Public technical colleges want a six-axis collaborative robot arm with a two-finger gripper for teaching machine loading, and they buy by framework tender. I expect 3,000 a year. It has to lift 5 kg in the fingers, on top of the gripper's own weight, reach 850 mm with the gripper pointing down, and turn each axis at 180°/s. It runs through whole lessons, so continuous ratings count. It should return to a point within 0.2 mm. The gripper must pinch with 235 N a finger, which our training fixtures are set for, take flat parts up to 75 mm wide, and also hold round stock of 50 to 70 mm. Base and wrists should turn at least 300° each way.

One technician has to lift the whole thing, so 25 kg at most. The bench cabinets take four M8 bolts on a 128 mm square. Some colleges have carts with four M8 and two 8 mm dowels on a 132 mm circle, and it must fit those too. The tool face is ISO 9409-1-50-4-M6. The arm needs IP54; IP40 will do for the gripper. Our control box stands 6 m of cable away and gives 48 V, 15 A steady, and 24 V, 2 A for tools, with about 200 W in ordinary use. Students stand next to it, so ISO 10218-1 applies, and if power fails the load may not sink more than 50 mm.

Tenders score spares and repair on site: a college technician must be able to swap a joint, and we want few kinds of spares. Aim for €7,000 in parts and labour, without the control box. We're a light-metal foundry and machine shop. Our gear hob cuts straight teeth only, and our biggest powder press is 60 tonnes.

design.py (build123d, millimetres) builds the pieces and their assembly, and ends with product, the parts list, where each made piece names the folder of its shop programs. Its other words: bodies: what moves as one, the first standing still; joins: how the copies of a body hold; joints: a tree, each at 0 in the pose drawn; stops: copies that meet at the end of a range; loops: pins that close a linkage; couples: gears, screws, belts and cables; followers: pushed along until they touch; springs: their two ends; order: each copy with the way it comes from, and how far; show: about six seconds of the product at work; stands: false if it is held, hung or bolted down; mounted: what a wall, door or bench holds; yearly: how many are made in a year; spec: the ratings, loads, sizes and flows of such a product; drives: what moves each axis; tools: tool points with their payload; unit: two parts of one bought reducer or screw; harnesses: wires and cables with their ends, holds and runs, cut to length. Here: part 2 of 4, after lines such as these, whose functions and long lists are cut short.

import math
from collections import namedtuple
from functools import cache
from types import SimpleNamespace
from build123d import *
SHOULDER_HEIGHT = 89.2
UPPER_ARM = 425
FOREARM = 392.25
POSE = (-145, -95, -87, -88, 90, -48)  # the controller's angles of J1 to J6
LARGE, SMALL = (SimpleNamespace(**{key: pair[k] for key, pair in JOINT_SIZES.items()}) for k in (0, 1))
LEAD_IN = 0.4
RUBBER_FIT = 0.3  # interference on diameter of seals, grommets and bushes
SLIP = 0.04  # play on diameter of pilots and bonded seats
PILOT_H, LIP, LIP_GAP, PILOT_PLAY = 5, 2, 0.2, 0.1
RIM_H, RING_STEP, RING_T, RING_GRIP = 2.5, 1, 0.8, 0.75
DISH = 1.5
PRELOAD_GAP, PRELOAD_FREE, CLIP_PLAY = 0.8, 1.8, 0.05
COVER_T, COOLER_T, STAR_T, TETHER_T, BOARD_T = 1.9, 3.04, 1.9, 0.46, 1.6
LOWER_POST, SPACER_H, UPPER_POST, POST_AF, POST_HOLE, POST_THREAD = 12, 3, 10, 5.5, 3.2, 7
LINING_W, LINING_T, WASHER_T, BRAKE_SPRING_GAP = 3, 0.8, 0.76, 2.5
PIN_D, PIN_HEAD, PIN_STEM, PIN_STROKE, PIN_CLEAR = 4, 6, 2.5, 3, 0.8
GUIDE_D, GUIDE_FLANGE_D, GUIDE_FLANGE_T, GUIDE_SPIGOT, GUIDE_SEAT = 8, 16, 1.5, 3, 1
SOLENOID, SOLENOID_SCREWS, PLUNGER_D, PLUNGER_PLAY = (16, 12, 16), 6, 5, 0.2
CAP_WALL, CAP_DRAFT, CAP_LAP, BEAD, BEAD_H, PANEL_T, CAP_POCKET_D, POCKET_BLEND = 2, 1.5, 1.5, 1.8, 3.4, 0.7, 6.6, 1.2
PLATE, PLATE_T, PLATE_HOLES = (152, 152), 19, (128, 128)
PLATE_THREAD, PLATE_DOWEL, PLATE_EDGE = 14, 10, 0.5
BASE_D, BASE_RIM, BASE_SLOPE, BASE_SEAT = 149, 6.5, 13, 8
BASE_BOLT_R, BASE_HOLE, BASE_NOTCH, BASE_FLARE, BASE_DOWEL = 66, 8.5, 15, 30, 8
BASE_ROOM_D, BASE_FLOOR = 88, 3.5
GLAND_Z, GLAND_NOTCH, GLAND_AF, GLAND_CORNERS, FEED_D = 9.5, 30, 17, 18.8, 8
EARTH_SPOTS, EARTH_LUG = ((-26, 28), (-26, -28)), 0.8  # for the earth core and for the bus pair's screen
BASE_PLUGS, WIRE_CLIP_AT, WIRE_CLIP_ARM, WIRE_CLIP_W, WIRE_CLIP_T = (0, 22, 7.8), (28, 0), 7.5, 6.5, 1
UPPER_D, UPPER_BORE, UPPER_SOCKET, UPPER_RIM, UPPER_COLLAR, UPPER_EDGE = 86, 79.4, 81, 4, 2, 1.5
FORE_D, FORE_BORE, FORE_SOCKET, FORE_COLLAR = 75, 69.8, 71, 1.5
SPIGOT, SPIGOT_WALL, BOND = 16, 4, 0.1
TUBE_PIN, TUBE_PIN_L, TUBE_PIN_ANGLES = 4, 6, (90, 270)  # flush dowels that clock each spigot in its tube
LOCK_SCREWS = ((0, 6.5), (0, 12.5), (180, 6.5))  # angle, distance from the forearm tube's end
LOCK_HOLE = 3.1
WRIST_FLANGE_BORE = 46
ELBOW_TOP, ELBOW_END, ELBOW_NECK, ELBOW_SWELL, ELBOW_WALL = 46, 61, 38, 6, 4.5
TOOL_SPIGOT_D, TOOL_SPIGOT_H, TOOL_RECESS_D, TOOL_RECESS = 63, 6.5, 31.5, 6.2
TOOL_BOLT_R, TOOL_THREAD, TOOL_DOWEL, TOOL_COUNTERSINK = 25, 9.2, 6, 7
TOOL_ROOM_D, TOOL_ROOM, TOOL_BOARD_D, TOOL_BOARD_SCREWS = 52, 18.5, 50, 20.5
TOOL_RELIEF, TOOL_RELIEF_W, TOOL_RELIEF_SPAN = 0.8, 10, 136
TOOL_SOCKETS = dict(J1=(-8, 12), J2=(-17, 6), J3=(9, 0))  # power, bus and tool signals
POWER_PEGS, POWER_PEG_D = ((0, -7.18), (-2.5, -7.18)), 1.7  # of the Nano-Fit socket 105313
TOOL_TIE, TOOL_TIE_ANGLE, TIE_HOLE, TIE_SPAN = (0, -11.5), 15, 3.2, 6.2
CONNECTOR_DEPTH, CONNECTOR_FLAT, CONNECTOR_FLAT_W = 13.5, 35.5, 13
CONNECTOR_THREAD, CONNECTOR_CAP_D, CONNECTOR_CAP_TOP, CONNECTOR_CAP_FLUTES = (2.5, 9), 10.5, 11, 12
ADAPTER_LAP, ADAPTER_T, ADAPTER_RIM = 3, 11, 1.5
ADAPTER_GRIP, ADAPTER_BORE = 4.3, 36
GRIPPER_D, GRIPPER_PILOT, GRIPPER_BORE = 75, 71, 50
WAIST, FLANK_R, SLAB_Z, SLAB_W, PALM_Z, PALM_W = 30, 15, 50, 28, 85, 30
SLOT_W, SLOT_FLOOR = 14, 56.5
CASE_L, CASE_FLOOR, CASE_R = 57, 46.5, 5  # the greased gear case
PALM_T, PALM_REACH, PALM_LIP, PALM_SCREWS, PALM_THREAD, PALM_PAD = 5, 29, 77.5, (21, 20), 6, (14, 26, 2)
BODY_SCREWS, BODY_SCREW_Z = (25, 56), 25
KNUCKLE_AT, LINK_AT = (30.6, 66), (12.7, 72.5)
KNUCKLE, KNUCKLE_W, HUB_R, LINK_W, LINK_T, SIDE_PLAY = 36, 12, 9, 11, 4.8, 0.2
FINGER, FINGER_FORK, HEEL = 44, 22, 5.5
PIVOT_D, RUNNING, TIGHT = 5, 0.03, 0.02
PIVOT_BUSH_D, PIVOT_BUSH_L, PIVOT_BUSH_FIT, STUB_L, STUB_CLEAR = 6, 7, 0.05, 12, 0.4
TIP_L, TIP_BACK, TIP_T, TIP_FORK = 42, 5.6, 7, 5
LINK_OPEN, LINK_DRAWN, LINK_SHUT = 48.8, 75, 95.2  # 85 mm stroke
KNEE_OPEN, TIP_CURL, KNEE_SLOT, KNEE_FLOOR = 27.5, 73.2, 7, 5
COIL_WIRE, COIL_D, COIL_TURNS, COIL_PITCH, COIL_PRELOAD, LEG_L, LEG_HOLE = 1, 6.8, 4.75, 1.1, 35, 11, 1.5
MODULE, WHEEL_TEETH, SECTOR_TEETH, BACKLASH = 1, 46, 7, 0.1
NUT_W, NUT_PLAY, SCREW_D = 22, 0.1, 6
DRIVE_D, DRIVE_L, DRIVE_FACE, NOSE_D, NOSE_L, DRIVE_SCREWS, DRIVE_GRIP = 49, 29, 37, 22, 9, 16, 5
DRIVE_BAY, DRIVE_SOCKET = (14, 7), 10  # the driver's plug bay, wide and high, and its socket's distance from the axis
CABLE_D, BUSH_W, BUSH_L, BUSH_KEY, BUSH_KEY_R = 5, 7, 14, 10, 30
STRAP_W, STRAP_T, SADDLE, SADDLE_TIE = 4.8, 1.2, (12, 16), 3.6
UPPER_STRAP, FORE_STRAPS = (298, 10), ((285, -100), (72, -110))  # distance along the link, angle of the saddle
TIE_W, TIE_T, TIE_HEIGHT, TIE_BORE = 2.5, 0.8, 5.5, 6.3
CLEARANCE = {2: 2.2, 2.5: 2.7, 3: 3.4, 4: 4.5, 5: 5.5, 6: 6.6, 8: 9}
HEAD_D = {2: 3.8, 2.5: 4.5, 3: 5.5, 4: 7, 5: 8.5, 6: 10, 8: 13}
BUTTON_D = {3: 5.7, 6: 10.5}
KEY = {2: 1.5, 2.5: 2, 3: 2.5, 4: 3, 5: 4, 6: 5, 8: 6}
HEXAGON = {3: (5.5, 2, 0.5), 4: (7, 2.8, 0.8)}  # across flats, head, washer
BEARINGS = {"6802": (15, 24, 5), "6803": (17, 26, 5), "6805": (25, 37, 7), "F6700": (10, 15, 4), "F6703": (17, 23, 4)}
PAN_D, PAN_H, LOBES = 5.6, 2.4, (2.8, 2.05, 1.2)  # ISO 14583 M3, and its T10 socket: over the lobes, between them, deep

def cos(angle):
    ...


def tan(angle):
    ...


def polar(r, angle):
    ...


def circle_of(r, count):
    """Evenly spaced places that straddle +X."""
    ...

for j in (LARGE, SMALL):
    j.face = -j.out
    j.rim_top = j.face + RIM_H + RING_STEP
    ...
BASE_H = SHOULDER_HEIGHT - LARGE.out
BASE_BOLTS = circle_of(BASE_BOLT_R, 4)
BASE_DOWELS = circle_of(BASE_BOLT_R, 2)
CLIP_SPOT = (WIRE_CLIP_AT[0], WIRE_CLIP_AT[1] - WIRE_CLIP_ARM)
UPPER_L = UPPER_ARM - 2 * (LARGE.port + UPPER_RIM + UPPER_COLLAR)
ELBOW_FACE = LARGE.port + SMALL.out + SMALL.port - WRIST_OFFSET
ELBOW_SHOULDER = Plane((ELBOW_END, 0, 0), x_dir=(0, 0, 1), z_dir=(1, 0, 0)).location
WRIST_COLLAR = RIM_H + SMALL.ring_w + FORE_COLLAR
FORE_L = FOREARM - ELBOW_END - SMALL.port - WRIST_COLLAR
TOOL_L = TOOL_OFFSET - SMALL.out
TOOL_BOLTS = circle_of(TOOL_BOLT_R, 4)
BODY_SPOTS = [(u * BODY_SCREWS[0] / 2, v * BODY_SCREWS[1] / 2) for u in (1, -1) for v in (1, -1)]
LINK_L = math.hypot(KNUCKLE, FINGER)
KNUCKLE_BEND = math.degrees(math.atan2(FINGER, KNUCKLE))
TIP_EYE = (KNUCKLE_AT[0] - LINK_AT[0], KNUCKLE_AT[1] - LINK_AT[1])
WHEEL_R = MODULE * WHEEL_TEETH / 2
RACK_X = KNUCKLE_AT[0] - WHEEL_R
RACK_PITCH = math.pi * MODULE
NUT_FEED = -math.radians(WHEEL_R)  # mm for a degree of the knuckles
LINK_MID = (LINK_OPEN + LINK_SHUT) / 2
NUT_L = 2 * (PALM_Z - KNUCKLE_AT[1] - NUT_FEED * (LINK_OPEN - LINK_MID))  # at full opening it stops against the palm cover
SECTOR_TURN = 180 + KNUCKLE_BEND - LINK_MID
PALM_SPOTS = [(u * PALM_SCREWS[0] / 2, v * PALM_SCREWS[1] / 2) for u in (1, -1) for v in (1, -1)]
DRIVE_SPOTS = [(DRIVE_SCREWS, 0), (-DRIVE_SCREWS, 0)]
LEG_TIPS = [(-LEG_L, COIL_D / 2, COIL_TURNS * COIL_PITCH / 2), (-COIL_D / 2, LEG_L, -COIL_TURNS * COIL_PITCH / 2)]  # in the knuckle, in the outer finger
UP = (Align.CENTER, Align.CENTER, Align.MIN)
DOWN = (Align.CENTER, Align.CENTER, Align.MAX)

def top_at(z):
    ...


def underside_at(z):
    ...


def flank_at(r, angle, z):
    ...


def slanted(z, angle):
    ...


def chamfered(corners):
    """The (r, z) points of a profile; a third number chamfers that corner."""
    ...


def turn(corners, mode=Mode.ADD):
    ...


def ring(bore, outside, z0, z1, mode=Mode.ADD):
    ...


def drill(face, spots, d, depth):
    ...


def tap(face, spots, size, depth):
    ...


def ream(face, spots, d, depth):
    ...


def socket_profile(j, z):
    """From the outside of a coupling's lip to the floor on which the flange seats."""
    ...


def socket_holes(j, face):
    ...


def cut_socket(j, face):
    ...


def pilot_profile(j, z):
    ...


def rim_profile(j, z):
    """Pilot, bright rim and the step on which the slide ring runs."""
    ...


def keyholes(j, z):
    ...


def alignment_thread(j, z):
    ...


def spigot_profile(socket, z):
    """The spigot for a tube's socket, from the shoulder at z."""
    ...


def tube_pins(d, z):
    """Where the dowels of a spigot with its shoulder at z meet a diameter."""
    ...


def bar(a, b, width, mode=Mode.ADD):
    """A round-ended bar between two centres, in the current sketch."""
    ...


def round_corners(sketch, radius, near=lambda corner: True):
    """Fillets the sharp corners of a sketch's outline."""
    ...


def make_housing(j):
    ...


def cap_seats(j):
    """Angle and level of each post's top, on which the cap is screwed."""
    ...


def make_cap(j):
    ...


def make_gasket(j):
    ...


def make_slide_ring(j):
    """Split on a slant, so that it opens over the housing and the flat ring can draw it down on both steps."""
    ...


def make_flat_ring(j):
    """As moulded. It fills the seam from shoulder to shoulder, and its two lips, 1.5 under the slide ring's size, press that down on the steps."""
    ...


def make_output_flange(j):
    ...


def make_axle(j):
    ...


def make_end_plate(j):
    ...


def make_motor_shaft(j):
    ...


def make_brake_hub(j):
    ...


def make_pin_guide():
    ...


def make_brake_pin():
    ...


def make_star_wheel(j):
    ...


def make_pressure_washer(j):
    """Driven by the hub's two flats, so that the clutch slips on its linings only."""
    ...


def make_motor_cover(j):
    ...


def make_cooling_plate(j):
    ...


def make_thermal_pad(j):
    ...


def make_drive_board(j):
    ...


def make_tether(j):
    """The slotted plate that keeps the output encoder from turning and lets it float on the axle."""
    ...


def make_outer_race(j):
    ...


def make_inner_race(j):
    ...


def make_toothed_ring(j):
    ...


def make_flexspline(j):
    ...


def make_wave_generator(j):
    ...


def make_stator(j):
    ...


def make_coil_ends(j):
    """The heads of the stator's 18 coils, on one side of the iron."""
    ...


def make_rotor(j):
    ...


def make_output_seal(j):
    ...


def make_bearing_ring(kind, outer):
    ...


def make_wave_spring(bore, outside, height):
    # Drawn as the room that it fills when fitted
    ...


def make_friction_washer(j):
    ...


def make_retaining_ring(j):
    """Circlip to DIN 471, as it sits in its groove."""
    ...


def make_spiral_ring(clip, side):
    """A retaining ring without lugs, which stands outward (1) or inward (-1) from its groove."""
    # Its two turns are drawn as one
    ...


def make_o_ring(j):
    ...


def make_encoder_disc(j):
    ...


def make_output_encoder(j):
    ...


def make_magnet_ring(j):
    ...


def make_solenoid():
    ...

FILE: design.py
def make_plunger():
    foot, knob, r = PIN_STROKE + 0.5, SOLENOID[2] + PIN_STROKE, PLUNGER_D / 2
    with BuildPart() as plunger:
        turn([(PIN_STEM / 2, foot), (r, foot), (r, SOLENOID[2] - 4), (1, SOLENOID[2] - 4), (1, knob), (r, knob), (r, knob + 1), (0, knob + 1),
              (0, foot + 5), (PIN_STEM / 2, foot + 5)])
    return plunger.part


def make_grommet(j):
    r = j.axle_bore / 2
    with BuildPart() as grommet:
        turn([(r - 0.5, -4), (r + RUBBER_FIT / 2, -4, 0.3), (r + RUBBER_FIT / 2, 0), (j.axle_d / 2, 0), (j.axle_d / 2, 1.2, 0.4), (r - 0.5, 1.2, 0.8)])
    return grommet.part


def tie_eye(j):
    return Plane((-(TIE_BORE + j.bundle) / 2 - TIE_T, 0, 0), z_dir=(0, 1, 0))


def make_wire_tie(j):
    """A cable tie in a figure of eight, round a cap post and the wires that cross it."""
    with BuildPart() as tie:
        for wall, width, mode in ((TIE_T, TIE_W, Mode.ADD), (0, 4 * TIE_W, Mode.SUBTRACT)):
            Cylinder(TIE_BORE / 2 + wall * 1.25, width, mode=mode)
            with Locations(tie_eye(j)):
                Cylinder(j.bundle / 2 + wall, width, mode=mode)
    return tie.part


# Mounting plate, base, tubes, elbow piece and tool flange

def plate_spots():
    return [(u * PLATE_HOLES[0] / 2, v * PLATE_HOLES[1] / 2) for u in (1, -1) for v in (1, -1)]


def plate_outline():
    with BuildSketch() as outline:
        RectangleRounded(*PLATE, 3)
    return outline.sketch


def make_mounting_plate():
    outline = plate_outline()
    with BuildPart() as plate:
        extrude(outline, PLATE_T)
        chamfer(plate.edges().filter_by(Plane.XY), PLATE_EDGE)
        tap(top_at(PLATE_T), BASE_BOLTS, 8, PLATE_THREAD)
        ream(top_at(PLATE_T), [(y, x) for x, y in BASE_DOWELS], BASE_DOWEL - TIGHT, PLATE_DOWEL)
        tap(underside_at(0), plate_spots(), 8, PLATE_THREAD)  # for the cabinet's bolts
    return plate.part


def base_profile():
    return [(0, 0), (BASE_D / 2, 0, 0.5), (BASE_D / 2, BASE_RIM), (LARGE.r, BASE_SLOPE), *socket_profile(LARGE, BASE_H),
            (BASE_ROOM_D / 2, BASE_H - PILOT_H, 0.5), (BASE_ROOM_D / 2, BASE_FLOOR), (0, BASE_FLOOR)]


def bolt_notch():
    """A bolt's seat, which flares toward the rim."""
    x, y = polar(BASE_NOTCH / 2, 90 + BASE_FLARE)
    dx, dy = polar(2 * BASE_NOTCH, BASE_FLARE)
    with BuildSketch() as notch:
        Circle(BASE_NOTCH / 2)
        Polygon((x, -y), (x + dx, -y - dy), (x + dx, y + dy), (x, y), align=None)
    return notch.sketch


def make_base():
    notch = bolt_notch()
    with BuildPart() as base:
        turn(base_profile())
        with BuildSketch(top_at(BASE_SEAT)), PolarLocations(BASE_BOLT_R, len(BASE_BOLTS), 180 / len(BASE_BOLTS)):
            add(notch)
        extrude(amount=BASE_H, mode=Mode.SUBTRACT)
        with BuildSketch(), Locations((-LARGE.r - 0.2 - GLAND_NOTCH / 2, 0)):
            RectangleRounded(GLAND_NOTCH, GLAND_NOTCH, 5)
        extrude(amount=BASE_H, mode=Mode.SUBTRACT)
        drill(top_at(BASE_SEAT), BASE_BOLTS, BASE_HOLE, BASE_SEAT)
        drill(top_at(BASE_SLOPE), BASE_DOWELS, BASE_DOWEL + RUNNING, BASE_SLOPE)
        drill(flank_at(LARGE.r + 1, 180, GLAND_Z), [(0, 0)], 12, LARGE.r + 2 - BASE_ROOM_D / 2)
        drill(top_at(BASE_FLOOR), [*EARTH_SPOTS, CLIP_SPOT], 3, BASE_FLOOR)
        socket_holes(LARGE, top_at(BASE_H))
    return base.part


def upper_flange_profile():
    bore, collar, shoulder = UPPER_SOCKET / 2 - SPIGOT_WALL, UPPER_D / 2 + UPPER_COLLAR, UPPER_RIM + UPPER_COLLAR
    return [(bore, -PILOT_H, 1), *pilot_profile(LARGE, 0), (LARGE.r, UPPER_RIM), (collar, UPPER_RIM), (collar, shoulder),
            *spigot_profile(UPPER_SOCKET, shoulder), (bore, shoulder + SPIGOT, 0.5)]


def spigot_holes(socket, z):
    for face in tube_pins(socket, z):
        drill(face, [(0, 0)], TUBE_PIN - TIGHT, SPIGOT_WALL + 1)


def make_upper_flange():
    with BuildPart() as flange:
        turn(upper_flange_profile())
        for z in (UPPER_RIM, UPPER_RIM + UPPER_COLLAR):
            fillet(flange.edges().filter_by(GeomType.CIRCLE).filter_by_position(Axis.Z, z - 0.01, z + 0.01).sort_by(SortBy.RADIUS)[-1], UPPER_EDGE)
        drill(top_at(UPPER_RIM), LARGE.coupling_spots, CLEARANCE[LARGE.screw], UPPER_RIM + PILOT_H)
        alignment_thread(LARGE, 0)
        spigot_holes(UPPER_SOCKET, UPPER_RIM + UPPER_COLLAR)
    return flange.part


def tube_profile(outside, bore, socket, length):
    """A tube with both ends bored for their spigots."""
    r, deep = socket / 2, SPIGOT + 1
    return [(r, 0, 0.5), (outside / 2, 0), (outside / 2, length), (r, length, 0.5), (r, length - deep), (bore / 2, length - deep - 1), (bore / 2, deep + 1), (r, deep)]


def upper_tube_holes():
    return [(face, TUBE_PIN) for z in (0, UPPER_L - SPIGOT) for face in tube_pins(UPPER_D, z)]


def forearm_tube_holes():
    return [*((flank_at(FORE_D / 2, angle, z), LOCK_HOLE) for angle, z in LOCK_SCREWS), *((face, TUBE_PIN) for face in tube_pins(FORE_D, FORE_L - SPIGOT))]


def make_tube(outside, bore, socket, length, holes):
    with BuildPart() as tube:
        turn(tube_profile(outside, bore, socket, length))
        for face, d in holes:
            drill(face, [(0, 0)], d, outside - bore)
    return tube.part


def make_upper_tube():
    return make_tube(UPPER_D, UPPER_BORE, UPPER_SOCKET, UPPER_L, upper_tube_holes())


def make_forearm_tube():
    return make_tube(FORE_D, FORE_BORE, FORE_SOCKET, FORE_L, forearm_tube_holes())


def elbow_bend(big, small):
    """A quarter turn that narrows from the joint's circle to the tube's."""
    def rail(u, v):
        drop, run = (ELBOW_TOP - small * u) * 0.55, (ELBOW_END - big * u) * 0.55
        return [(big * u, big * v, ELBOW_TOP), (big * u, big * v, ELBOW_TOP - drop), (ELBOW_END - run, (ELBOW_NECK + ELBOW_SWELL + big - LARGE.r) * v, small * u),
                (ELBOW_END, small * v, small * u)]

    faces = [Face.make_bezier_surface([rail(u, 0), rail(u, v), rail(0, v)], [[1] * 4, [cos(45)] * 4, [1] * 4]) for u in (-1, 1) for v in (-1, 1)]
    ends = [Face(Wire.make_circle(big, top_at(ELBOW_TOP))), Face(Wire.make_circle(small, Plane.YZ.offset(ELBOW_END)))]
    return Solid(Shell(faces + ends)).fix()


def elbow_room(past=1):
    """The hollow of the elbow piece, round its screw bosses."""
    big, small = LARGE.r - ELBOW_WALL, FORE_SOCKET / 2 - SPIGOT_WALL
    bend, r = elbow_bend(big, small), LARGE.boss_d / 2 + 0.5
    with BuildPart() as room:
        add(bend)
        with Locations(top_at(ELBOW_TOP)):
            Cylinder(big, ELBOW_FACE + past - ELBOW_TOP, align=UP)
        with Locations(Plane.YZ.offset(ELBOW_END)):
            Cylinder(small, SPIGOT + past, align=UP)
        drill(top_at(ELBOW_FACE - PILOT_H + 1), LARGE.coupling_spots, 2 * r, LARGE.port_thread + 7)
    return room.part


def make_elbow_piece():
    bend, room = elbow_bend(LARGE.r, ELBOW_NECK), elbow_room()
    with BuildPart() as spigot:
        turn([(0, 0), *spigot_profile(FORE_SOCKET, 0), (0, SPIGOT)])
        spigot_holes(FORE_SOCKET, 0)
    with BuildPart() as elbow:
        add(bend)
        with Locations(top_at(ELBOW_TOP)):
            Cylinder(LARGE.r, ELBOW_FACE - LIP_GAP - ELBOW_TOP, align=UP)
        add(ELBOW_SHOULDER * spigot.part)
        add(room, mode=Mode.SUBTRACT)
        cut_socket(LARGE, top_at(ELBOW_FACE))
    return elbow.part


def wrist_flange_profile():
    j, groove, bore = SMALL, RIM_H + RING_STEP, WRIST_FLANGE_BORE / 2
    back, wide = groove + j.spanner_gap, FORE_SOCKET / 2 - SPIGOT_WALL
    return [(bore, -PILOT_H, 1), *rim_profile(j, 0), (j.hub_d / 2, groove), (j.hub_d / 2, back), (j.ring_r, back), (j.ring_r, back + RING_STEP),
            (j.r, back + RING_STEP), (j.r, WRIST_COLLAR), *spigot_profile(FORE_SOCKET, WRIST_COLLAR), (wide, WRIST_COLLAR + SPIGOT, 0.5),
            (wide, WRIST_COLLAR + 3), (bore, WRIST_COLLAR + 3, 1)]


def make_wrist_flange():
    with BuildPart() as flange:
        turn(wrist_flange_profile())
        keyholes(SMALL, 0)
        for angle, z in LOCK_SCREWS:
            drill(flank_at(FORE_SOCKET / 2, angle, WRIST_COLLAR + z), [(0, 0)], 3, SPIGOT_WALL + 1)
    return flange.part


def tool_flange_profile():
    step = TOOL_SPIGOT_H - TOOL_L
    return [(0, TOOL_RECESS - TOOL_L), (TOOL_RECESS_D / 2, TOOL_RECESS - TOOL_L), (TOOL_RECESS_D / 2, -TOOL_L, 0.5), ((TOOL_SPIGOT_D - SLIP) / 2, -TOOL_L, 0.5),
            ((TOOL_SPIGOT_D - SLIP) / 2, step), (SMALL.r, step, 1.2), *socket_profile(SMALL, 0), (TOOL_ROOM_D / 2, -PILOT_H, 0.5),
            (TOOL_ROOM_D / 2, -TOOL_ROOM), (TOOL_BOARD_SCREWS - 3, -TOOL_ROOM), (TOOL_BOARD_SCREWS - 3, -TOOL_ROOM - 3), (0, -TOOL_ROOM - 3)]


def tool_relief():
    """Sunk into the ledge on both sides, so that the board lies only on the lands round its screws, clear of its tracks and vias."""
    with BuildSketch(top_at(-TOOL_ROOM)) as relief:
        with BuildLine(mode=Mode.PRIVATE):
            arc = CenterArc((0, 0), TOOL_BOARD_SCREWS, -TOOL_RELIEF_SPAN / 2, TOOL_RELIEF_SPAN)
        with PolarLocations(0, 2):
            SlotArc(arc, TOOL_RELIEF_W)
    return relief.sketch


def make_tool_flange():
    with BuildPart() as flange:
        turn(tool_flange_profile())
        socket_holes(SMALL, top_at(0))
        tap(underside_at(-TOOL_L), TOOL_BOLTS, 6, TOOL_THREAD)
        ream(underside_at(-TOOL_L), [(TOOL_BOLT_R, 0)], TOOL_DOWEL, TOOL_RECESS)
        with Locations(top_at(-TOOL_L)), Locations(*TOOL_BOLTS, (TOOL_BOLT_R, 0)):
            Cone(TOOL_COUNTERSINK / 2, 0, TOOL_COUNTERSINK / 2, align=UP, mode=Mode.SUBTRACT)
        extrude(tool_relief(), amount=-TOOL_RELIEF, mode=Mode.SUBTRACT)
        tap(top_at(-TOOL_ROOM), circle_of(TOOL_BOARD_SCREWS, 2), 2.5, 5.5)
        with Locations(flank_at(CONNECTOR_FLAT, 0, -CONNECTOR_DEPTH)):
            Box(CONNECTOR_FLAT_W, SMALL.r, 5, align=UP, mode=Mode.SUBTRACT)
        drill(flank_at(CONNECTOR_FLAT, 0, -CONNECTOR_DEPTH), [(0, 0)], 8, CONNECTOR_FLAT + 1 - TOOL_ROOM_D / 2)
    return flange.part


def make_tool_board():
    with BuildPart() as board:
        Cylinder(TOOL_BOARD_D / 2, BOARD_T, align=UP)
        drill(top_at(BOARD_T), circle_of(TOOL_BOARD_SCREWS, 2), CLEARANCE[2.5], BOARD_T)
        drill(Pos(*TOOL_TIE, BOARD_T) * Rot(0, 0, TOOL_TIE_ANGLE), circle_of(TIE_SPAN / 2, 2), TIE_HOLE, BOARD_T)
        drill(Pos(*TOOL_SOCKETS["J1"], BOARD_T), POWER_PEGS, POWER_PEG_D, BOARD_T)
    return board.part


def make_tool_connector():
    """M8 panel plug, eight poles (IEC 61076-2-104)."""
    with BuildPart() as plug:
        turn([(0, -6), (4, -6, 0.4), (4, 0), (5, 0), (5, 1.2), (4, 1.2), (4, 9, 0.4), (3, 9), (3, 3), (0, 3)])
        with Locations((0, 0, 3)), Locations((0, 0), *circle_of(2, 7)):
            Cylinder(0.3, 5, align=UP)
    return plug.part


def make_connector_cap():
    """Seals the tool connector while it is not in use."""
    (mouth, floor), r = CONNECTOR_THREAD, CONNECTOR_CAP_D / 2
    with BuildPart() as cap:
        turn([(4, mouth, 0.3), (r, mouth), (r, CONNECTOR_CAP_TOP), (0, CONNECTOR_CAP_TOP), (0, floor), (4, floor)])
        fillet(cap.faces().sort_by(Axis.Z)[-1].edges(), 1.5)
        with Locations(top_at(mouth)), PolarLocations(r + 0.3, CONNECTOR_CAP_FLUTES, 15):
            Cylinder(0.6, floor - mouth - 1, align=UP, mode=Mode.SUBTRACT)
    return cap.part


# Gripper. Each finger is a five-bar linkage. A spring holds its knee square, on the outer finger's heel, so the pads close parallel;
# when the work stops an inner link, the knee opens and the fingertip curls round it.
# The equilibrium line lies where the lines through the pivots of inner link and outer finger cross. At every opening it is on the palm's side of the pad,
# so a pinch anywhere on the pad presses the heel onto the knuckle, and the spring only returns the unloaded finger.
# 235 N at a pad is 581 N on a tooth 13.6 wide (120 MPa at its root, 380 on its flank), 1160 N on the screw and 0.6 N m at the motor.
# Every pin that swings in aluminium runs in two polymer bushes, at 10 MPa at most; the sintered knuckles are oil-filled and run on their pins.

def adapter_profile():
    r, top, room, floor = GRIPPER_D / 2, ADAPTER_T + ADAPTER_RIM, GRIPPER_BORE / 2, ADAPTER_T - BUSH_W / 2
    lap = (TOOL_SPIGOT_D + SLIP) / 2
    return [(ADAPTER_BORE / 2, 0), (lap, 0), (lap, -ADAPTER_LAP, LEAD_IN), (r, -ADAPTER_LAP, 0.8), (r, top, LEAD_IN),
            (GRIPPER_PILOT / 2, top, LEAD_IN), (GRIPPER_PILOT / 2, ADAPTER_T), (room, ADAPTER_T), (room, floor), (ADAPTER_BORE / 2, floor)]


def bush_seat(grip=0, mode=Mode.SUBTRACT):
    """The cable bush's keyed seat, half in the adapter and half in the body."""
    with BuildSketch(top_at(ADAPTER_T)) as seat:
        with Locations((GRIPPER_BORE / 2 - 0.4, 0)):
            Rectangle((GRIPPER_D - GRIPPER_BORE) / 2 + 1, BUSH_W, align=(Align.MIN, Align.CENTER))
        with Locations((BUSH_KEY_R, 0)):
            Circle(BUSH_KEY / 2)
    extrude(seat.sketch, (BUSH_W + grip) / 2, both=True, mode=mode)


def make_gripper_adapter():
    with BuildPart() as adapter:
        turn(adapter_profile())
        drill(top_at(ADAPTER_T), TOOL_BOLTS, CLEARANCE[6], ADAPTER_T)
        drill(top_at(ADAPTER_T), TOOL_BOLTS, BUTTON_D[6] + 1, ADAPTER_T - ADAPTER_GRIP)
        drill(top_at(ADAPTER_T), [(0, TOOL_BOLT_R)], TOOL_DOWEL - TIGHT, ADAPTER_T)
        tap(top_at(ADAPTER_T), BODY_SPOTS, 4, 7.2)
        bush_seat()
    return adapter.part


def gripper_body_profile():
    r, pilot, nose = GRIPPER_D / 2, (GRIPPER_PILOT - SLIP) / 2, DRIVE_FACE + NOSE_L + 1
    return [(GRIPPER_BORE / 2, ADAPTER_T, 0.5), (pilot, ADAPTER_T, LEAD_IN), (pilot, ADAPTER_T + ADAPTER_RIM + 0.1), (r, ADAPTER_T + ADAPTER_RIM + 0.1, LEAD_IN),
            (r, PALM_Z), (0, PALM_Z), (0, nose), (NOSE_D / 2, nose), (NOSE_D / 2, DRIVE_FACE, LEAD_IN), (GRIPPER_BORE / 2, DRIVE_FACE)]


def gripper_waste():
    """What is cut from the round body, seen along X: both flanks and the knuckles' slot."""
    r, top = GRIPPER_D / 2, PALM_Z + 20
    with BuildSketch() as waste:
        Polygon((SLAB_W / 2, top), (SLAB_W / 2, SLAB_Z), (2 * r - SLAB_W / 2, 2 * WAIST - SLAB_Z), (2 * r - SLAB_W / 2, top), align=None)
        fillet(waste.vertices().sort_by_distance((SLAB_W / 2, SLAB_Z))[0], FLANK_R)
        mirror(about=Plane.YZ)
        with Locations((0, SLOT_FLOOR)):
            Rectangle(SLOT_W, top, align=(Align.CENTER, Align.MIN))
    return waste.sketch


def gripper_outline():
    """The body seen along Y: shoulders that slope from the knuckles' ears to the palm."""
    r, ear = GRIPPER_D / 2 + 1, KNUCKLE_AT[1] + 3
    with BuildSketch() as outline:
        Polygon((-r, 0), (r, 0), (r, ear), (PALM_W / 2, PALM_Z), (-PALM_W / 2, PALM_Z), (-r, ear), align=None)
        fillet(outline.vertices().filter_by(lambda v: v.Y > 1), 8)
    return outline.sketch


def make_gripper_body():
    waste, outline, front = Plane.YZ * gripper_waste(), Plane.XZ * gripper_outline(), Plane.XZ.offset(SLAB_W / 2)
    with BuildPart() as body:
        turn(gripper_body_profile())
        extrude(waste, GRIPPER_D, both=True, mode=Mode.SUBTRACT)
        extrude(outline, GRIPPER_D, both=True, mode=Mode.INTERSECT)
        with BuildSketch(top_at(CASE_FLOOR)):
            RectangleRounded(CASE_L, SLOT_W, CASE_R)
            RectangleRounded(2 * (RACK_X + MODULE) + NUT_PLAY, NUT_W, CASE_R)
        extrude(amount=PALM_Z, mode=Mode.SUBTRACT)
        drill(front, [(side * KNUCKLE_AT[0], KNUCKLE_AT[1]) for side in (1, -1)], PIVOT_D - TIGHT, SLAB_W)
        drill(front, [(side * LINK_AT[0], LINK_AT[1]) for side in (1, -1)], PIVOT_BUSH_D, SLAB_W)
        drill(top_at(SLAB_Z), BODY_SPOTS, HEAD_D[4] + 1, SLAB_Z - BODY_SCREW_Z)
        drill(top_at(SLAB_Z), BODY_SPOTS, CLEARANCE[4], SLAB_Z)
        drill(top_at(CASE_FLOOR), DRIVE_SPOTS, HEAD_D[3] + 1, CASE_FLOOR - DRIVE_FACE - DRIVE_GRIP)
        drill(top_at(CASE_FLOOR), DRIVE_SPOTS, CLEARANCE[3], CASE_FLOOR - DRIVE_FACE)
        tap(top_at(PALM_Z), PALM_SPOTS, 3, PALM_THREAD)
        bush_seat()
    return body.part


def palm_outline():
    body = gripper_outline()
    with BuildSketch() as outline:
        Polygon((0, KNUCKLE_AT[1]), (PALM_REACH, KNUCKLE_AT[1]), (PALM_REACH, PALM_LIP), (PALM_W / 2 + 1, PALM_Z + PALM_T), (0, PALM_Z + PALM_T), align=None)
        mirror(about=Plane.YZ)
        fillet(outline.vertices().group_by(Axis.Y)[-1], 6)
        add(body, mode=Mode.SUBTRACT)
    return outline.sketch


def make_palm_cover():
    """Shuts the gear case from hub to hub of the knuckles, and stops the nut. It lies as the fingers do, with Y toward the work."""
    outline = palm_outline()
    with BuildPart() as cover:
        extrude(outline, SLAB_W / 2, both=True)
        drill(Plane.XZ.offset(-PALM_Z), PALM_SPOTS, CLEARANCE[3], PALM_T)
    return cover.part


def nut_outline():
    with BuildSketch() as outline:
        RectangleRounded(2 * (RACK_X + MODULE), NUT_W - NUT_PLAY, CASE_R - NUT_PLAY / 2)
    return outline.sketch


def make_rack_nut():
    """Slides in the body by its four round corners, which take the side force of a single finger off the screw."""
    gap = [(RACK_X + rise * MODULE, (RACK_PITCH / 2 + BACKLASH) / 2 + rise * MODULE * tan(20)) for rise in (1.2, -1.25)]
    outline = nut_outline()
    with BuildPart() as nut:
        extrude(outline, NUT_L / 2, both=True)
        with BuildSketch(Plane.XZ):
            with GridLocations(0, RACK_PITCH, 1, SECTOR_TEETH):
                Polygon(*gap, *((x, -z) for x, z in gap[::-1]), align=None)
            mirror(about=Plane.YZ)
        extrude(amount=NUT_W, both=True, mode=Mode.SUBTRACT)
        drill(top_at(NUT_L / 2), [(0, 0)], SCREW_D, NUT_L)
    return nut.part

def tooth_gap():
    """The room between two involute teeth, about +X."""
    base = WHEEL_R * cos(20)

    def involute(r):
        pressure = math.acos(base / r)
        return math.degrees(math.tan(pressure) - pressure)

    radii = [WHEEL_R + MODULE * k for k in (-1.25, -0.6, 0, 0.6, 1.2)]
    flank = [polar(r, 90 / WHEEL_TEETH + math.degrees(BACKLASH / 2 / WHEEL_R) + involute(r) - involute(WHEEL_R)) for r in radii]
    other = [(x, -y) for x, y in flank]
    with BuildSketch() as gap:
        with BuildLine():
            Spline(*other)
            Line(other[-1], flank[-1])
            Spline(*flank[::-1])
            Line(flank[0], other[0])
        make_face()
    return gap.face()


def knuckle_outline():
    """Toothed sector, hub and arm. The arm's round end lies behind the knee, so the outer finger's heel lifts clear of it."""
    half, tip, gap = SECTOR_TEETH * 180 / WHEEL_TEETH, WHEEL_R + MODULE, tooth_gap()
    with BuildSketch() as outline:
        Polygon((0, 0), polar(2 * tip, SECTOR_TURN - half), polar(2 * tip, SECTOR_TURN + half), align=None)
        Circle(tip, mode=Mode.INTERSECT)
        Circle(HUB_R)
        bar((0, 0), (KNUCKLE - 1, 0), KNUCKLE_W)
        round_corners(outline, 5, lambda v: math.hypot(v.X, v.Y) < HUB_R + 1)
        with PolarLocations(0, SECTOR_TEETH + 1, SECTOR_TURN - half, 2 * half + 360 / WHEEL_TEETH):
            add(gap, mode=Mode.SUBTRACT)
    return outline.sketch


def make_knuckle():
    outline, half = knuckle_outline(), SLOT_W / 2 - SIDE_PLAY
    with BuildPart() as knuckle:
        extrude(outline, half, both=True)
        with Locations((KNUCKLE - KNEE_FLOOR, 0)):
            Box(KNUCKLE, KNUCKLE, KNEE_SLOT, align=(Align.MIN, Align.CENTER, Align.CENTER), mode=Mode.SUBTRACT)
        drill(top_at(half), [(0, 0), (KNUCKLE, 0)], PIVOT_D + RUNNING, SLOT_W)
        drill(Plane.YZ.offset(KNUCKLE), [LEG_TIPS[0][1:]], LEG_HOLE, LEG_L + 1)
    return knuckle.part


def finger_outline():
    with BuildSketch() as outline:
        Polygon((0, 0), (0, FINGER), (-HEEL, KNUCKLE_W / 2), align=None)
        offset(amount=LINK_W / 2)
    return outline.sketch


def make_outer_finger():
    """From the knee. The floor of its fork is the heel that stands on the knuckle."""
    outline, half = finger_outline(), FINGER_FORK / 2 - SIDE_PLAY
    with BuildPart() as finger:
        extrude(outline, half, both=True)
        with Locations((0, KNUCKLE_W / 2)):
            Box(FINGER, FINGER, SLOT_W, align=(Align.CENTER, Align.MAX, Align.CENTER), mode=Mode.SUBTRACT)
        drill(top_at(half), [(0, 0)], PIVOT_D - TIGHT, FINGER_FORK)
        drill(top_at(half), [(0, FINGER)], PIVOT_BUSH_D, FINGER_FORK)
        drill(Plane.XZ, [LEG_TIPS[1][::2]], LEG_HOLE, LEG_L + 1)
    return finger.part


def make_knee_spring():
    # Its coils are drawn as the room that they fill
    (_, y, top), (x, _, bottom) = LEG_TIPS
    with BuildPart() as spring:
        ring(COIL_D - COIL_PITCH, COIL_D + COIL_PITCH, bottom - COIL_PITCH / 2, top + COIL_PITCH / 2)
        with Locations(Plane((0, y, top), z_dir=(-1, 0, 0)), Plane((x, 0, bottom), z_dir=(0, 1, 0))):
            Cylinder(COIL_WIRE / 2, LEG_L, align=UP)
    return spring.part


def link_outline():
    with BuildSketch() as outline:
        bar((0, 0), (LINK_L, 0), LINK_W)
    return outline.sketch


def make_inner_link():
    outline = link_outline()
    with BuildPart() as link:
        extrude(outline, LINK_T)
        drill(top_at(LINK_T), [(0, 0), (LINK_L, 0)], PIVOT_D - TIGHT, LINK_T)
    return link.part


def fingertip_outline():
    x, y = TIP_EYE
    with BuildSketch() as outline:
        Polygon((-TIP_BACK, -4.5), (x + 6, y - 8.5), (x + 6, y + 4), (TIP_T - TIP_BACK + 2, 13), (TIP_T - TIP_BACK, TIP_L), (-TIP_BACK, TIP_L), align=None)
        fillet(outline.vertices().filter_by(lambda v: v.Y < TIP_L - 1), 5)
        fillet(outline.vertices().sort_by_distance((TIP_T, TIP_L))[0], 3)
    return outline.sketch


def make_fingertip():
    outline = fingertip_outline()
    with BuildPart() as tip:
        extrude(outline, SLAB_W / 2, both=True)
        with Locations((TIP_FORK, 0)):
            Box(TIP_L, TIP_L, FINGER_FORK, align=(Align.MIN, Align.CENTER, Align.CENTER), mode=Mode.SUBTRACT)
        drill(top_at(SLAB_W / 2), [(0, 0)], PIVOT_BUSH_D, SLAB_W)
        drill(top_at(SLAB_W / 2), [TIP_EYE], PIVOT_D - TIGHT, SLAB_W)
    return tip.part


def make_pivot_bush():
    """From the face with which it lies flush. Its bore is drawn as it is once pressed in."""
    bore, r = (PIVOT_D + SLIP) / 2, (PIVOT_BUSH_D + PIVOT_BUSH_FIT) / 2
    with BuildPart() as bush:
        turn([(bore, -PIVOT_BUSH_L), (r, -PIVOT_BUSH_L, 0.3), (r, 0), (bore, 0)])
    return bush.part


def make_pad(size):
    with BuildPart() as pad:
        with BuildSketch():
            RectangleRounded(*size[:2], 2)
        extrude(amount=size[2])
    return pad.part


def make_gripper_drive():
    """A flat motor with its driver behind it and the screw's thrust bearings in its nose."""
    with BuildPart() as case:
        turn([(0, -DRIVE_L), (DRIVE_D / 2, -DRIVE_L), (DRIVE_D / 2, 0, 0.5), ((NOSE_D - SLIP) / 2, 0), ((NOSE_D - SLIP) / 2, NOSE_L, 0.5), (0, NOSE_L)])
        drill(top_at(NOSE_L), [(0, 0)], SCREW_D + 2.06, 2 * NOSE_L)
        drill(top_at(0), DRIVE_SPOTS, 3, 6)
        with Locations((DRIVE_SOCKET, 0, -DRIVE_L)):
            Box(DRIVE_D, *DRIVE_BAY, align=(Align.MIN, Align.CENTER, Align.MIN), mode=Mode.SUBTRACT)
    return case.part


def make_lead_screw():
    with BuildPart() as screw:
        turn([(0, 0.1 - NOSE_L), (SCREW_D / 2 + 1, 0.1 - NOSE_L), (SCREW_D / 2 + 1, NOSE_L), (SCREW_D / 2, NOSE_L),
              (SCREW_D / 2, PALM_Z - 1 - DRIVE_FACE, 0.5), (0, PALM_Z - 1 - DRIVE_FACE)])
    return screw.part


def make_cable_bush():
    mouth = flank_at(GRIPPER_D / 2, 0, ADAPTER_T)
    with BuildPart() as bush:
        bush_seat(RUBBER_FIT, Mode.ADD)
        with Locations(mouth):
            Cone(BUSH_W / 2 + 1, CABLE_D / 2 + 0.8, BUSH_L, align=UP)
        drill(mouth.offset(BUSH_L), [(0, 0)], CABLE_D, GRIPPER_D / 2)
    return bush.part


def strap_eye(tube):
    return tube / 2 + STRAP_T + 1 + CABLE_D / 2


def make_strap(tube, head):
    """A cable tie round a tube, with its head, a saddle, and the small tie that holds the cable on the saddle."""
    with BuildPart() as strap:
        with Locations(flank_at(strap_eye(tube) - 1, 0, 0)):
            Box(*SADDLE, CABLE_D + 1, align=DOWN)
        chamfer(strap.faces().sort_by(Axis.X)[-1].edges(), 2)
        drill(top_at(SADDLE[0]), [(0, 0)], tube, 2 * SADDLE[0])
        ring(tube, tube + 2 * STRAP_T, -STRAP_W / 2, STRAP_W / 2)
        with Locations((strap_eye(tube), 0)):
            Cylinder(CABLE_D / 2 + STRAP_T, SADDLE_TIE)
            Box(4.5, CABLE_D + 2, SADDLE_TIE + 2, align=(Align.CENTER, Align.MIN, Align.CENTER))
        with Locations(flank_at(tube / 2 + 0.2, head, 0)):
            Box(7, 7, 5, align=UP)
        drill(top_at(SADDLE[0]), [(strap_eye(tube), 0)], CABLE_D, 2 * SADDLE[0])
    return strap.part


# Fasteners. All but the cap and earth screws go in with medium thread lock.

def shank(size, length):
    return [(0, -length), (size / 2, -length, 0.1 * size), (size / 2, 0)]


def key_socket(z, across, depth):
    with BuildSketch(top_at(z)) as key:
        RegularPolygon(across / 2, 6, major_radius=False)
    extrude(key.sketch, -depth, mode=Mode.SUBTRACT)


@cache
def make_cap_screw(size, length):
    with BuildPart() as screw:
        turn([*shank(size, length), (HEAD_D[size] / 2, 0), (HEAD_D[size] / 2, size, 0.1 * size), (0, size)])
        key_socket(size, KEY[size], 0.55 * size)
    return screw.part


@cache
def make_button_screw(length, size=3):
    r, height = BUTTON_D[size] / 2, 0.55 * size
    with BuildPart() as screw:
        with BuildSketch(Plane.XZ):
            with BuildLine():
                Polyline((0.45 * r, height), (0, height), *chamfered(shank(size, length)), (r, 0), (r, 0.15 * height))
                RadiusArc((0.45 * r, height), (r, 0.15 * height), 1.2 * r)
            make_face()
        revolve()
        key_socket(height, size * 2 / 3, height * 2 / 3)
    return screw.part


@cache
def make_pan_screw(length):
    r, (over, between, depth) = PAN_D / 2, LOBES
    with BuildPart() as screw:
        with BuildSketch(Plane.XZ):
            with BuildLine():
                Polyline((0.55 * r, PAN_H), (0, PAN_H), *chamfered(shank(3, length)), (r, 0), (r, 0.65 * PAN_H))
                RadiusArc((0.55 * r, PAN_H), (r, 0.65 * PAN_H), 0.7 * r)
            make_face()
        revolve()
        with BuildSketch(top_at(PAN_H)):
            Circle(over / 2)
            with PolarLocations(over / 2 + 0.15, 6):
                Circle((over - between) / 2 + 0.15, mode=Mode.SUBTRACT)
        extrude(amount=-depth, mode=Mode.SUBTRACT)
    return screw.part


def make_set_screw():
    with BuildPart() as screw:
        turn([*shank(3, 6), (0, 0)])
        key_socket(0, 1.5, 2)
    return screw.part


def make_coupling_screw(j):
    across, head, washer = HEXAGON[j.screw]
    with BuildPart() as screw:
        turn([*shank(j.screw, j.coupling_screw_l - washer), (j.screw, 0), (j.screw, washer), (0, washer)])
        with BuildSketch(top_at(washer)):
            RegularPolygon(across / 2, 6, major_radius=False)
        extrude(amount=head)
    return screw.part


def make_post(length, stud):
    with BuildPart() as post:
        with BuildSketch():
            RegularPolygon(POST_AF / 2, 6, major_radius=False)
        extrude(amount=length)
        turn([*shank(3, stud), (0, 0)])
        drill(top_at(length), [(0, 0)], 3, POST_THREAD)
    return post.part


def make_spacer():
    with BuildPart() as spacer:
        ring(POST_HOLE, 6, 0, SPACER_H)
    return spacer.part


def make_dowel(d, length):
    with BuildPart() as dowel:
        turn([(0, 0), (d / 2, 0, min(d / 10, 0.5)), (d / 2, length, min(d / 10, 0.5)), (0, length)])
    return dowel.part


def make_gland():
    with BuildPart() as gland:
        with BuildSketch():
            RegularPolygon(GLAND_AF / 2, 6, major_radius=False, rotation=30)
            Circle(GLAND_CORNERS / 2, mode=Mode.INTERSECT)
        extrude(amount=3.5)
        turn([(0, -8), (6, -8), (6, 5.5), (8.3, 5.5), (8.3, 16), (6, 22), (0, 22)])
        drill(top_at(22), [(0, 0)], FEED_D, 30)
    return gland.part


def wire_clip_eye():
    return Plane((0, 0, LARGE.bundle / 2 + WIRE_CLIP_T), z_dir=(1, 0, 0))


def make_wire_clip():
    """Keeps the twist of the base joint's wires off their plugs."""
    with BuildPart() as clip:
        Box(WIRE_CLIP_W, WIRE_CLIP_ARM + WIRE_CLIP_W / 2, WIRE_CLIP_T, align=(Align.CENTER, Align.MAX, Align.MIN))
        with BuildSketch(wire_clip_eye()):
            Circle(LARGE.bundle / 2 + 0.8 * WIRE_CLIP_T)
            Circle(LARGE.bundle / 2 - 0.02, mode=Mode.SUBTRACT)
        extrude(amount=WIRE_CLIP_W / 2, both=True)
        drill(top_at(WIRE_CLIP_T), [(0, -WIRE_CLIP_ARM)], CLEARANCE[3], WIRE_CLIP_T)
    return clip.part


# Places. HOUSE: each joint's housing; OUT: its output side, in the same levels

def coupled(out):
    """The small housing whose port sits on this output."""
    return out * Pos(0, 0, SMALL.face) * SMALL.port_face.location.inverse()


SIZE = [LARGE] * 3 + [SMALL] * 3
BASE = Pos(0, 0, PLATE_T) * Rot(0, 0, -90)
OUT = [BASE * Pos(0, 0, SHOULDER_HEIGHT)]
HOUSE = [OUT[0] * Rot(0, 0, POSE[0])]
OUT.append(HOUSE[0] * LARGE.port_face.location * Pos(0, 0, LARGE.out))
HOUSE.append(OUT[1] * Rot(0, 0, POSE[1] + 90))
HOUSE.append(HOUSE[1] * Pos(UPPER_ARM, 0, 0) * Rot(0, 0, 180))
OUT.append(HOUSE[2] * Rot(0, 0, POSE[2] + 180))
ELBOW = OUT[2] * Pos(0, 0, LARGE.face - ELBOW_FACE)
HOUSE.append(ELBOW * Pos(FOREARM, 0, 0) * Rot(0, 180, 0))
OUT.append(HOUSE[3] * Rot(0, 0, 270 - POSE[3]))
HOUSE.append(coupled(OUT[3]))
OUT.append(HOUSE[4] * Rot(0, 0, -POSE[4]))
HOUSE.append(coupled(OUT[4]))
OUT.append(HOUSE[5] * Rot(0, 0, -POSE[5]))
FACE = [out * Pos(0, 0, j.face) for out, j in zip(OUT, SIZE)]
PORT = [house * j.port_face.location for house, j in zip(HOUSE, SIZE)]
TOOL = FACE[5]
GRIPPER = TOOL * Plane((0, 0, -TOOL_L), x_dir=(0, 1, 0), z_dir=(0, 0, -1)).location
FINGERS = [GRIPPER * Rot(0, 0, side) * Plane.XZ.location for side in (0, 180)]
KNUCKLES = [finger * Pos(*KNUCKLE_AT) * Rot(0, 0, LINK_DRAWN - KNUCKLE_BEND) for finger in FINGERS]
LINKS = [finger * Pos(*LINK_AT) * Rot(0, 0, LINK_DRAWN) for finger in FINGERS]
TIPS = [finger * Pos(*LINK_AT) * Pos(*polar(LINK_L, LINK_DRAWN)) for finger in FINGERS]
KNEES = [knuckle * Pos(KNUCKLE, 0) for knuckle in KNUCKLES]
NUT = GRIPPER * Pos(0, 0, KNUCKLE_AT[1] + NUT_FEED * (LINK_DRAWN - LINK_MID))
GLAND = BASE * flank_at(LARGE.r + 0.2, 180, GLAND_Z).location
WIRE_CLIP = BASE * Pos(*WIRE_CLIP_AT, BASE_FLOOR)
CONNECTOR = TOOL * flank_at(CONNECTOR_FLAT, 0, -CONNECTOR_DEPTH).location
BUSH = GRIPPER * flank_at(GRIPPER_D / 2, 0, ADAPTER_T).location
TUBE_PINS = [*(port * face.location for port in PORT[1:3] for face in tube_pins(UPPER_D, UPPER_RIM + UPPER_COLLAR)),
             *(ELBOW * ELBOW_SHOULDER * face.location for face in tube_pins(FORE_D, 0))]
STRAPS = [link * Plane((x, 0, 0), x_dir=(0, 0, 1), z_dir=(1, 0, 0)).location * Rot(0, 0, angle) for link, (x, angle) in zip((ELBOW, ELBOW, HOUSE[1]), (*FORE_STRAPS, UPPER_STRAP))]
TIED_POSTS = {"Large": [(0, 0), (0, 1), (1, 0), (1, 1), (2, 0)], "Small": [(2, 1), *((k, n) for k in (3, 4, 5) for n in (0, 1))]}  # joint, post
FLIP = Rot(180, 0, 0)
LINK_SIDE = SLAB_W / 2 + SIDE_PLAY
BUSHED = {"body": (LINKS, SLAB_W / 2), "finger": ([knee * Pos(0, FINGER) for knee in KNEES], FINGER_FORK / 2 - SIDE_PLAY), "fingertip": (TIPS, SLAB_W / 2)}  # pivots, half width


def fitted(frames, j, piece, z=0, spots=((0, 0),), turned=Location()):
    """Copies of a piece in the three joints of one size."""
    return [frame * Pos(x, y, z) * turned * piece for frame, size in zip(frames, SIZE) if size is j for x, y in spots]


def tie_place(k, n):
    return HOUSE[k] * Rot(0, 0, SIZE[k].post_angles[n]) * Pos(SIZE[k].post_r, 0, SIZE[k].tether + TIE_HEIGHT)


def cap_post_spots(j, length):
    return [spot for spot, post in zip(j.posts, j.cap_posts) if post == length]


if __name__ == "__main__":
    assembly = Compound(children=[
        Location() * make_mounting_plate(),  # Mounting plate-1
        *[BASE * Pos(x, y, -PLATE_DOWEL) * make_dowel(BASE_DOWEL, 16) for x, y in BASE_DOWELS],  # Base dowel
        BASE * make_base(),  # Base-1
        *[BASE * Pos(x, y, BASE_SEAT) * make_cap_screw(8, 20) for x, y in BASE_BOLTS],  # Base bolt
        GLAND * make_gland(),  # Cable gland-1
        *[BASE * Pos(x, y, BASE_FLOOR + EARTH_LUG) * make_button_screw(4) for x, y in EARTH_SPOTS],  # Earth screw
        WIRE_CLIP * make_wire_clip(),  # Wire clip-1
        BASE * Pos(*CLIP_SPOT, BASE_FLOOR + WIRE_CLIP_T) * make_button_screw(4),  # Clip screw-1
        *fitted(HOUSE, LARGE, make_housing(LARGE)),  # Large housing
        *fitted(HOUSE, LARGE, make_cap(LARGE)),  # Large cap
        *fitted(HOUSE, LARGE, make_gasket(LARGE), turned=slanted(LARGE.seam, LARGE.slant).location),  # Large gasket
        *fitted(HOUSE, LARGE, make_slide_ring(LARGE), LARGE.face + RIM_H + 0.1),  # Large slide ring
        *fitted(HOUSE, LARGE, make_flat_ring(LARGE), LARGE.face + RIM_H),  # Large flat ring
        *fitted(OUT, LARGE, make_output_flange(LARGE)),  # Large output flange
        *fitted(OUT, LARGE, make_coupling_screw(LARGE), LARGE.rim_top, LARGE.coupling_spots),  # Large coupling screw
        *fitted(OUT, LARGE, make_cap_screw(LARGE.screw, LARGE.spline_screws[2]), LARGE.gear_face - LARGE.hub_grip, LARGE.spline_spots, FLIP),  # Large flange screw
        *fitted(OUT, LARGE, make_axle(LARGE)),  # Large axle
        *fitted(OUT, LARGE, make_grommet(LARGE), LARGE.axle_end),  # Large grommet
        *fitted(OUT, LARGE, make_grommet(LARGE), LARGE.face - PILOT_H + DISH, turned=FLIP),  # Large grommet
        *fitted(OUT, LARGE, make_toothed_ring(LARGE)),  # Large toothed ring
        *fitted(OUT, LARGE, make_inner_race(LARGE)),  # Large roller bearing inner ring
        *fitted(HOUSE, LARGE, make_outer_race(LARGE)),  # Large roller bearing outer ring
        *fitted(HOUSE, LARGE, make_flexspline(LARGE)),  # Large flexspline
        *fitted(HOUSE, LARGE, make_wave_generator(LARGE)),  # Large wave generator
        *fitted(HOUSE, LARGE, make_output_seal(LARGE), LARGE.race),  # Large output seal
        *fitted(HOUSE, LARGE, make_o_ring(LARGE), LARGE.end_plate - 0.6),  # Large O-ring
        *fitted(HOUSE, LARGE, make_cap_screw(LARGE.screw, LARGE.gear_screws[2]), LARGE.race, LARGE.gear_spots, FLIP),  # Large gear screw
        *fitted(HOUSE, LARGE, make_end_plate(LARGE)),  # Large end plate
        *fitted(HOUSE, LARGE, make_motor_shaft(LARGE)),  # Large motor shaft
        *fitted(OUT, LARGE, make_wave_spring(BEARINGS[LARGE.front_bearing][1] - 5, BEARINGS[LARGE.front_bearing][1] - 0.2, PRELOAD_GAP), LARGE.front_z - PRELOAD_GAP),  # Large preload washer
        *fitted(HOUSE, LARGE, make_bearing_ring(LARGE.front_bearing, False), LARGE.front_z),  # Large front bearing inner ring
        *fitted(OUT, LARGE, make_bearing_ring(LARGE.front_bearing, True), LARGE.front_z),  # Large front bearing outer ring
        *fitted(HOUSE, LARGE, make_bearing_ring(LARGE.rear_bearing, False), LARGE.rear_z),  # Large rear bearing inner ring
        *fitted(HOUSE, LARGE, make_bearing_ring(LARGE.rear_bearing, True), LARGE.rear_z),  # Large rear bearing outer ring
        *fitted(HOUSE, LARGE, make_spiral_ring(LARGE.bore_clip, -1), LARGE.bore_clip_z),  # Large bore clip
        *fitted(HOUSE, LARGE, make_spiral_ring(LARGE.shaft_clip, 1), LARGE.shaft_clip_top, turned=FLIP),  # Large shaft clip
        *fitted(HOUSE, LARGE, make_stator(LARGE)),  # Large stator
        *fitted(HOUSE, LARGE, make_coil_ends(LARGE), LARGE.iron, turned=FLIP),  # Large coil ends
        *fitted(HOUSE, LARGE, make_coil_ends(LARGE), LARGE.iron_top),  # Large coil ends
        *fitted(HOUSE, LARGE, make_rotor(LARGE)),  # Large rotor
        *fitted(HOUSE, LARGE, make_motor_cover(LARGE), LARGE.deck),  # Large motor cover
        *fitted(HOUSE, LARGE, make_brake_hub(LARGE)),  # Large brake hub
        *fitted(HOUSE, LARGE, make_star_wheel(LARGE), LARGE.star),  # Large star wheel
        *[c for z in LARGE.linings for c in fitted(HOUSE, LARGE, make_friction_washer(LARGE), z)],  # Large friction washer
        *fitted(HOUSE, LARGE, make_pressure_washer(LARGE), LARGE.washer),  # Large pressure washer
        *fitted(HOUSE, LARGE, make_wave_spring(LARGE.clutch_bore, 2 * (LARGE.sleeve_r + LINING_W), BRAKE_SPRING_GAP), LARGE.washer - BRAKE_SPRING_GAP),  # Large friction spring
        *fitted(HOUSE, LARGE, make_retaining_ring(LARGE), LARGE.clip),  # Large retaining ring
        *fitted(HOUSE, LARGE, make_encoder_disc(LARGE), LARGE.disc),  # Large encoder disc
        *fitted(HOUSE, LARGE, make_cooling_plate(LARGE), LARGE.cooler),  # Large cooling plate
        *fitted(OUT, LARGE, make_bearing_ring(LARGE.axle_bearing, False), LARGE.cooler_top - 3.2),  # Large axle bearing inner ring
        *fitted(HOUSE, LARGE, make_bearing_ring(LARGE.axle_bearing, True), LARGE.cooler_top - 3.2),  # Large axle bearing outer ring
        *fitted(HOUSE, LARGE, make_thermal_pad(LARGE), LARGE.cooler_top, [LARGE.bridge]),  # Large thermal pad
        *fitted(HOUSE, LARGE, make_drive_board(LARGE), LARGE.board),  # Large drive board
        *fitted(HOUSE, LARGE, make_output_encoder(LARGE), LARGE.tether),  # Large output encoder
        *fitted(OUT, LARGE, make_magnet_ring(LARGE), LARGE.tether),  # Large encoder ring
        *fitted(HOUSE, LARGE, make_tether(LARGE), LARGE.tether),  # Large slotted plate
        *fitted(HOUSE, SMALL, make_housing(SMALL)),  # Small housing
        *fitted(HOUSE, SMALL, make_cap(SMALL)),  # Small cap
        *fitted(HOUSE, SMALL, make_gasket(SMALL), turned=slanted(SMALL.seam, SMALL.slant).location),  # Small gasket
        *fitted(HOUSE, SMALL, make_slide_ring(SMALL), SMALL.face + RIM_H + 0.1),  # Small slide ring
        *fitted(HOUSE, SMALL, make_flat_ring(SMALL), SMALL.face + RIM_H),  # Small flat ring
        *fitted(OUT, SMALL, make_output_flange(SMALL)),  # Small output flange
        *fitted(OUT, SMALL, make_coupling_screw(SMALL), SMALL.rim_top, SMALL.coupling_spots),  # Small coupling screw
        *fitted(OUT, SMALL, make_cap_screw(SMALL.screw, SMALL.spline_screws[2]), SMALL.gear_face - SMALL.hub_grip, SMALL.spline_spots, FLIP),  # Small flange screw
        *fitted(OUT, SMALL, make_axle(SMALL)),  # Small axle
        *fitted(OUT, SMALL, make_grommet(SMALL), SMALL.axle_end),  # Small grommet
        *fitted(OUT, SMALL, make_grommet(SMALL), SMALL.face - PILOT_H + DISH, turned=FLIP),  # Small grommet
        *fitted(OUT, SMALL, make_toothed_ring(SMALL)),  # Small toothed ring
        *fitted(OUT, SMALL, make_inner_race(SMALL)),  # Small roller bearing inner ring
        *fitted(HOUSE, SMALL, make_outer_race(SMALL)),  # Small roller bearing outer ring
        *fitted(HOUSE, SMALL, make_flexspline(SMALL)),  # Small flexspline
        *fitted(HOUSE, SMALL, make_wave_generator(SMALL)),  # Small wave generator
        *fitted(HOUSE, SMALL, make_output_seal(SMALL), SMALL.race),  # Small output seal
        *fitted(HOUSE, SMALL, make_o_ring(SMALL), SMALL.end_plate - 0.6),  # Small O-ring
        *fitted(HOUSE, SMALL, make_cap_screw(SMALL.screw, SMALL.gear_screws[2]), SMALL.race, SMALL.gear_spots, FLIP),  # Small gear screw
        *fitted(HOUSE, SMALL, make_end_plate(SMALL)),  # Small end plate
        *fitted(HOUSE, SMALL, make_motor_shaft(SMALL)),  # Small motor shaft
        *fitted(OUT, SMALL, make_wave_spring(BEARINGS[SMALL.front_bearing][1] - 5, BEARINGS[SMALL.front_bearing][1] - 0.2, PRELOAD_GAP), SMALL.front_z - PRELOAD_GAP),  # Small preload washer
        *fitted(HOUSE, SMALL, make_bearing_ring(SMALL.front_bearing, False), SMALL.front_z),  # Small front bearing inner ring
        *fitted(OUT, SMALL, make_bearing_ring(SMALL.front_bearing, True), SMALL.front_z),  # Small front bearing outer ring
        *fitted(HOUSE, SMALL, make_bearing_ring(SMALL.rear_bearing, False), SMALL.rear_z),  # Small rear bearing inner ring
        *fitted(HOUSE, SMALL, make_bearing_ring(SMALL.rear_bearing, True), SMALL.rear_z),  # Small rear bearing outer ring
        *fitted(HOUSE, SMALL, make_spiral_ring(SMALL.bore_clip, -1), SMALL.bore_clip_z),  # Small bore clip
        *fitted(HOUSE, SMALL, make_spiral_ring(SMALL.shaft_clip, 1), SMALL.shaft_clip_top, turned=FLIP),  # Small shaft clip
        *fitted(HOUSE, SMALL, make_stator(SMALL)),  # Small stator
        *fitted(HOUSE, SMALL, make_coil_ends(SMALL), SMALL.iron, turned=FLIP),  # Small coil ends
        *fitted(HOUSE, SMALL, make_coil_ends(SMALL), SMALL.iron_top),  # Small coil ends
        *fitted(HOUSE, SMALL, make_rotor(SMALL)),  # Small rotor
        *fitted(HOUSE, SMALL, make_motor_cover(SMALL), SMALL.deck),  # Small motor cover
        *fitted(HOUSE, SMALL, make_brake_hub(SMALL)),  # Small brake hub
        *fitted(HOUSE, SMALL, make_star_wheel(SMALL), SMALL.star),  # Small star wheel
        *[c for z in SMALL.linings for c in fitted(HOUSE, SMALL, make_friction_washer(SMALL), z)],  # Small friction washer
        *fitted(HOUSE, SMALL, make_pressure_washer(SMALL), SMALL.washer),  # Small pressure washer
        *fitted(HOUSE, SMALL, make_wave_spring(SMALL.clutch_bore, 2 * (SMALL.sleeve_r + LINING_W), BRAKE_SPRING_GAP), SMALL.washer - BRAKE_SPRING_GAP),  # Small friction spring
        *fitted(HOUSE, SMALL, make_retaining_ring(SMALL), SMALL.clip),  # Small retaining ring
        *fitted(HOUSE, SMALL, make_encoder_disc(SMALL), SMALL.disc),  # Small encoder disc
        *fitted(HOUSE, SMALL, make_cooling_plate(SMALL), SMALL.cooler),  # Small cooling plate
        *fitted(OUT, SMALL, make_bearing_ring(SMALL.axle_bearing, False), SMALL.cooler_top - 3.2),  # Small axle bearing inner ring
        *fitted(HOUSE, SMALL, make_bearing_ring(SMALL.axle_bearing, True), SMALL.cooler_top - 3.2),  # Small axle bearing outer ring
        *fitted(HOUSE, SMALL, make_thermal_pad(SMALL), SMALL.cooler_top, [SMALL.bridge]),  # Small thermal pad
        *fitted(HOUSE, SMALL, make_drive_board(SMALL), SMALL.board),  # Small drive board
        *fitted(HOUSE, SMALL, make_output_encoder(SMALL), SMALL.tether),  # Small output encoder
        *fitted(OUT, SMALL, make_magnet_ring(SMALL), SMALL.tether),  # Small encoder ring
        *fitted(HOUSE, SMALL, make_tether(SMALL), SMALL.tether),  # Small slotted plate
        *[c for j in (LARGE, SMALL) for c in fitted(HOUSE, j, make_post(LOWER_POST, 8), j.deck + COVER_T, j.posts)],  # Lower post
        *[c for j in (LARGE, SMALL) for c in fitted(HOUSE, j, make_spacer(), j.cooler_top, j.posts)],  # Board spacer
        *[c for j in (LARGE, SMALL) for c in fitted(HOUSE, j, make_post(UPPER_POST, 12), j.board_top, j.posts)],  # Board post
        *[c for j in (LARGE, SMALL) for c in fitted(HOUSE, j, make_post(10, 6), j.tether + TETHER_T, cap_post_spots(j, 10))],  # Short cap post
        *fitted(HOUSE, LARGE, make_post(20, 6), LARGE.tether + TETHER_T, cap_post_spots(LARGE, 20)),  # Long cap post
        *[tie_place(*post) * make_wire_tie(LARGE) for post in TIED_POSTS["Large"]],  # Large wire tie
        *[tie_place(*post) * make_wire_tie(SMALL) for post in TIED_POSTS["Small"]],  # Small wire tie
        *[h * Pos(*polar(j.post_r, a), z + CAP_WALL) * make_pan_screw(8) for h, j in zip(HOUSE, SIZE) for a, z in cap_seats(j)],  # Cap screw
        *[c for j in (LARGE, SMALL) for c in fitted(HOUSE, j, make_solenoid(), j.cooler_top, [j.pin_at])],  # Brake solenoid
        *[c for j in (LARGE, SMALL) for c in fitted(HOUSE, j, make_plunger(), j.cooler_top, [j.pin_at])],  # Solenoid plunger
        *[c for j in (LARGE, SMALL) for c in fitted(HOUSE, j, make_cap_screw(2, 8), j.cooler - GUIDE_FLANGE_T, j.solenoid_spots, FLIP)],  # Solenoid screw
        *[c for j in (LARGE, SMALL) for c in fitted(HOUSE, j, make_pin_guide(), j.cooler, [j.pin_at])],  # Pin guide
        *[c for j in (LARGE, SMALL) for c in fitted(HOUSE, j, make_brake_pin(), j.cooler, [j.pin_at])],  # Brake pin
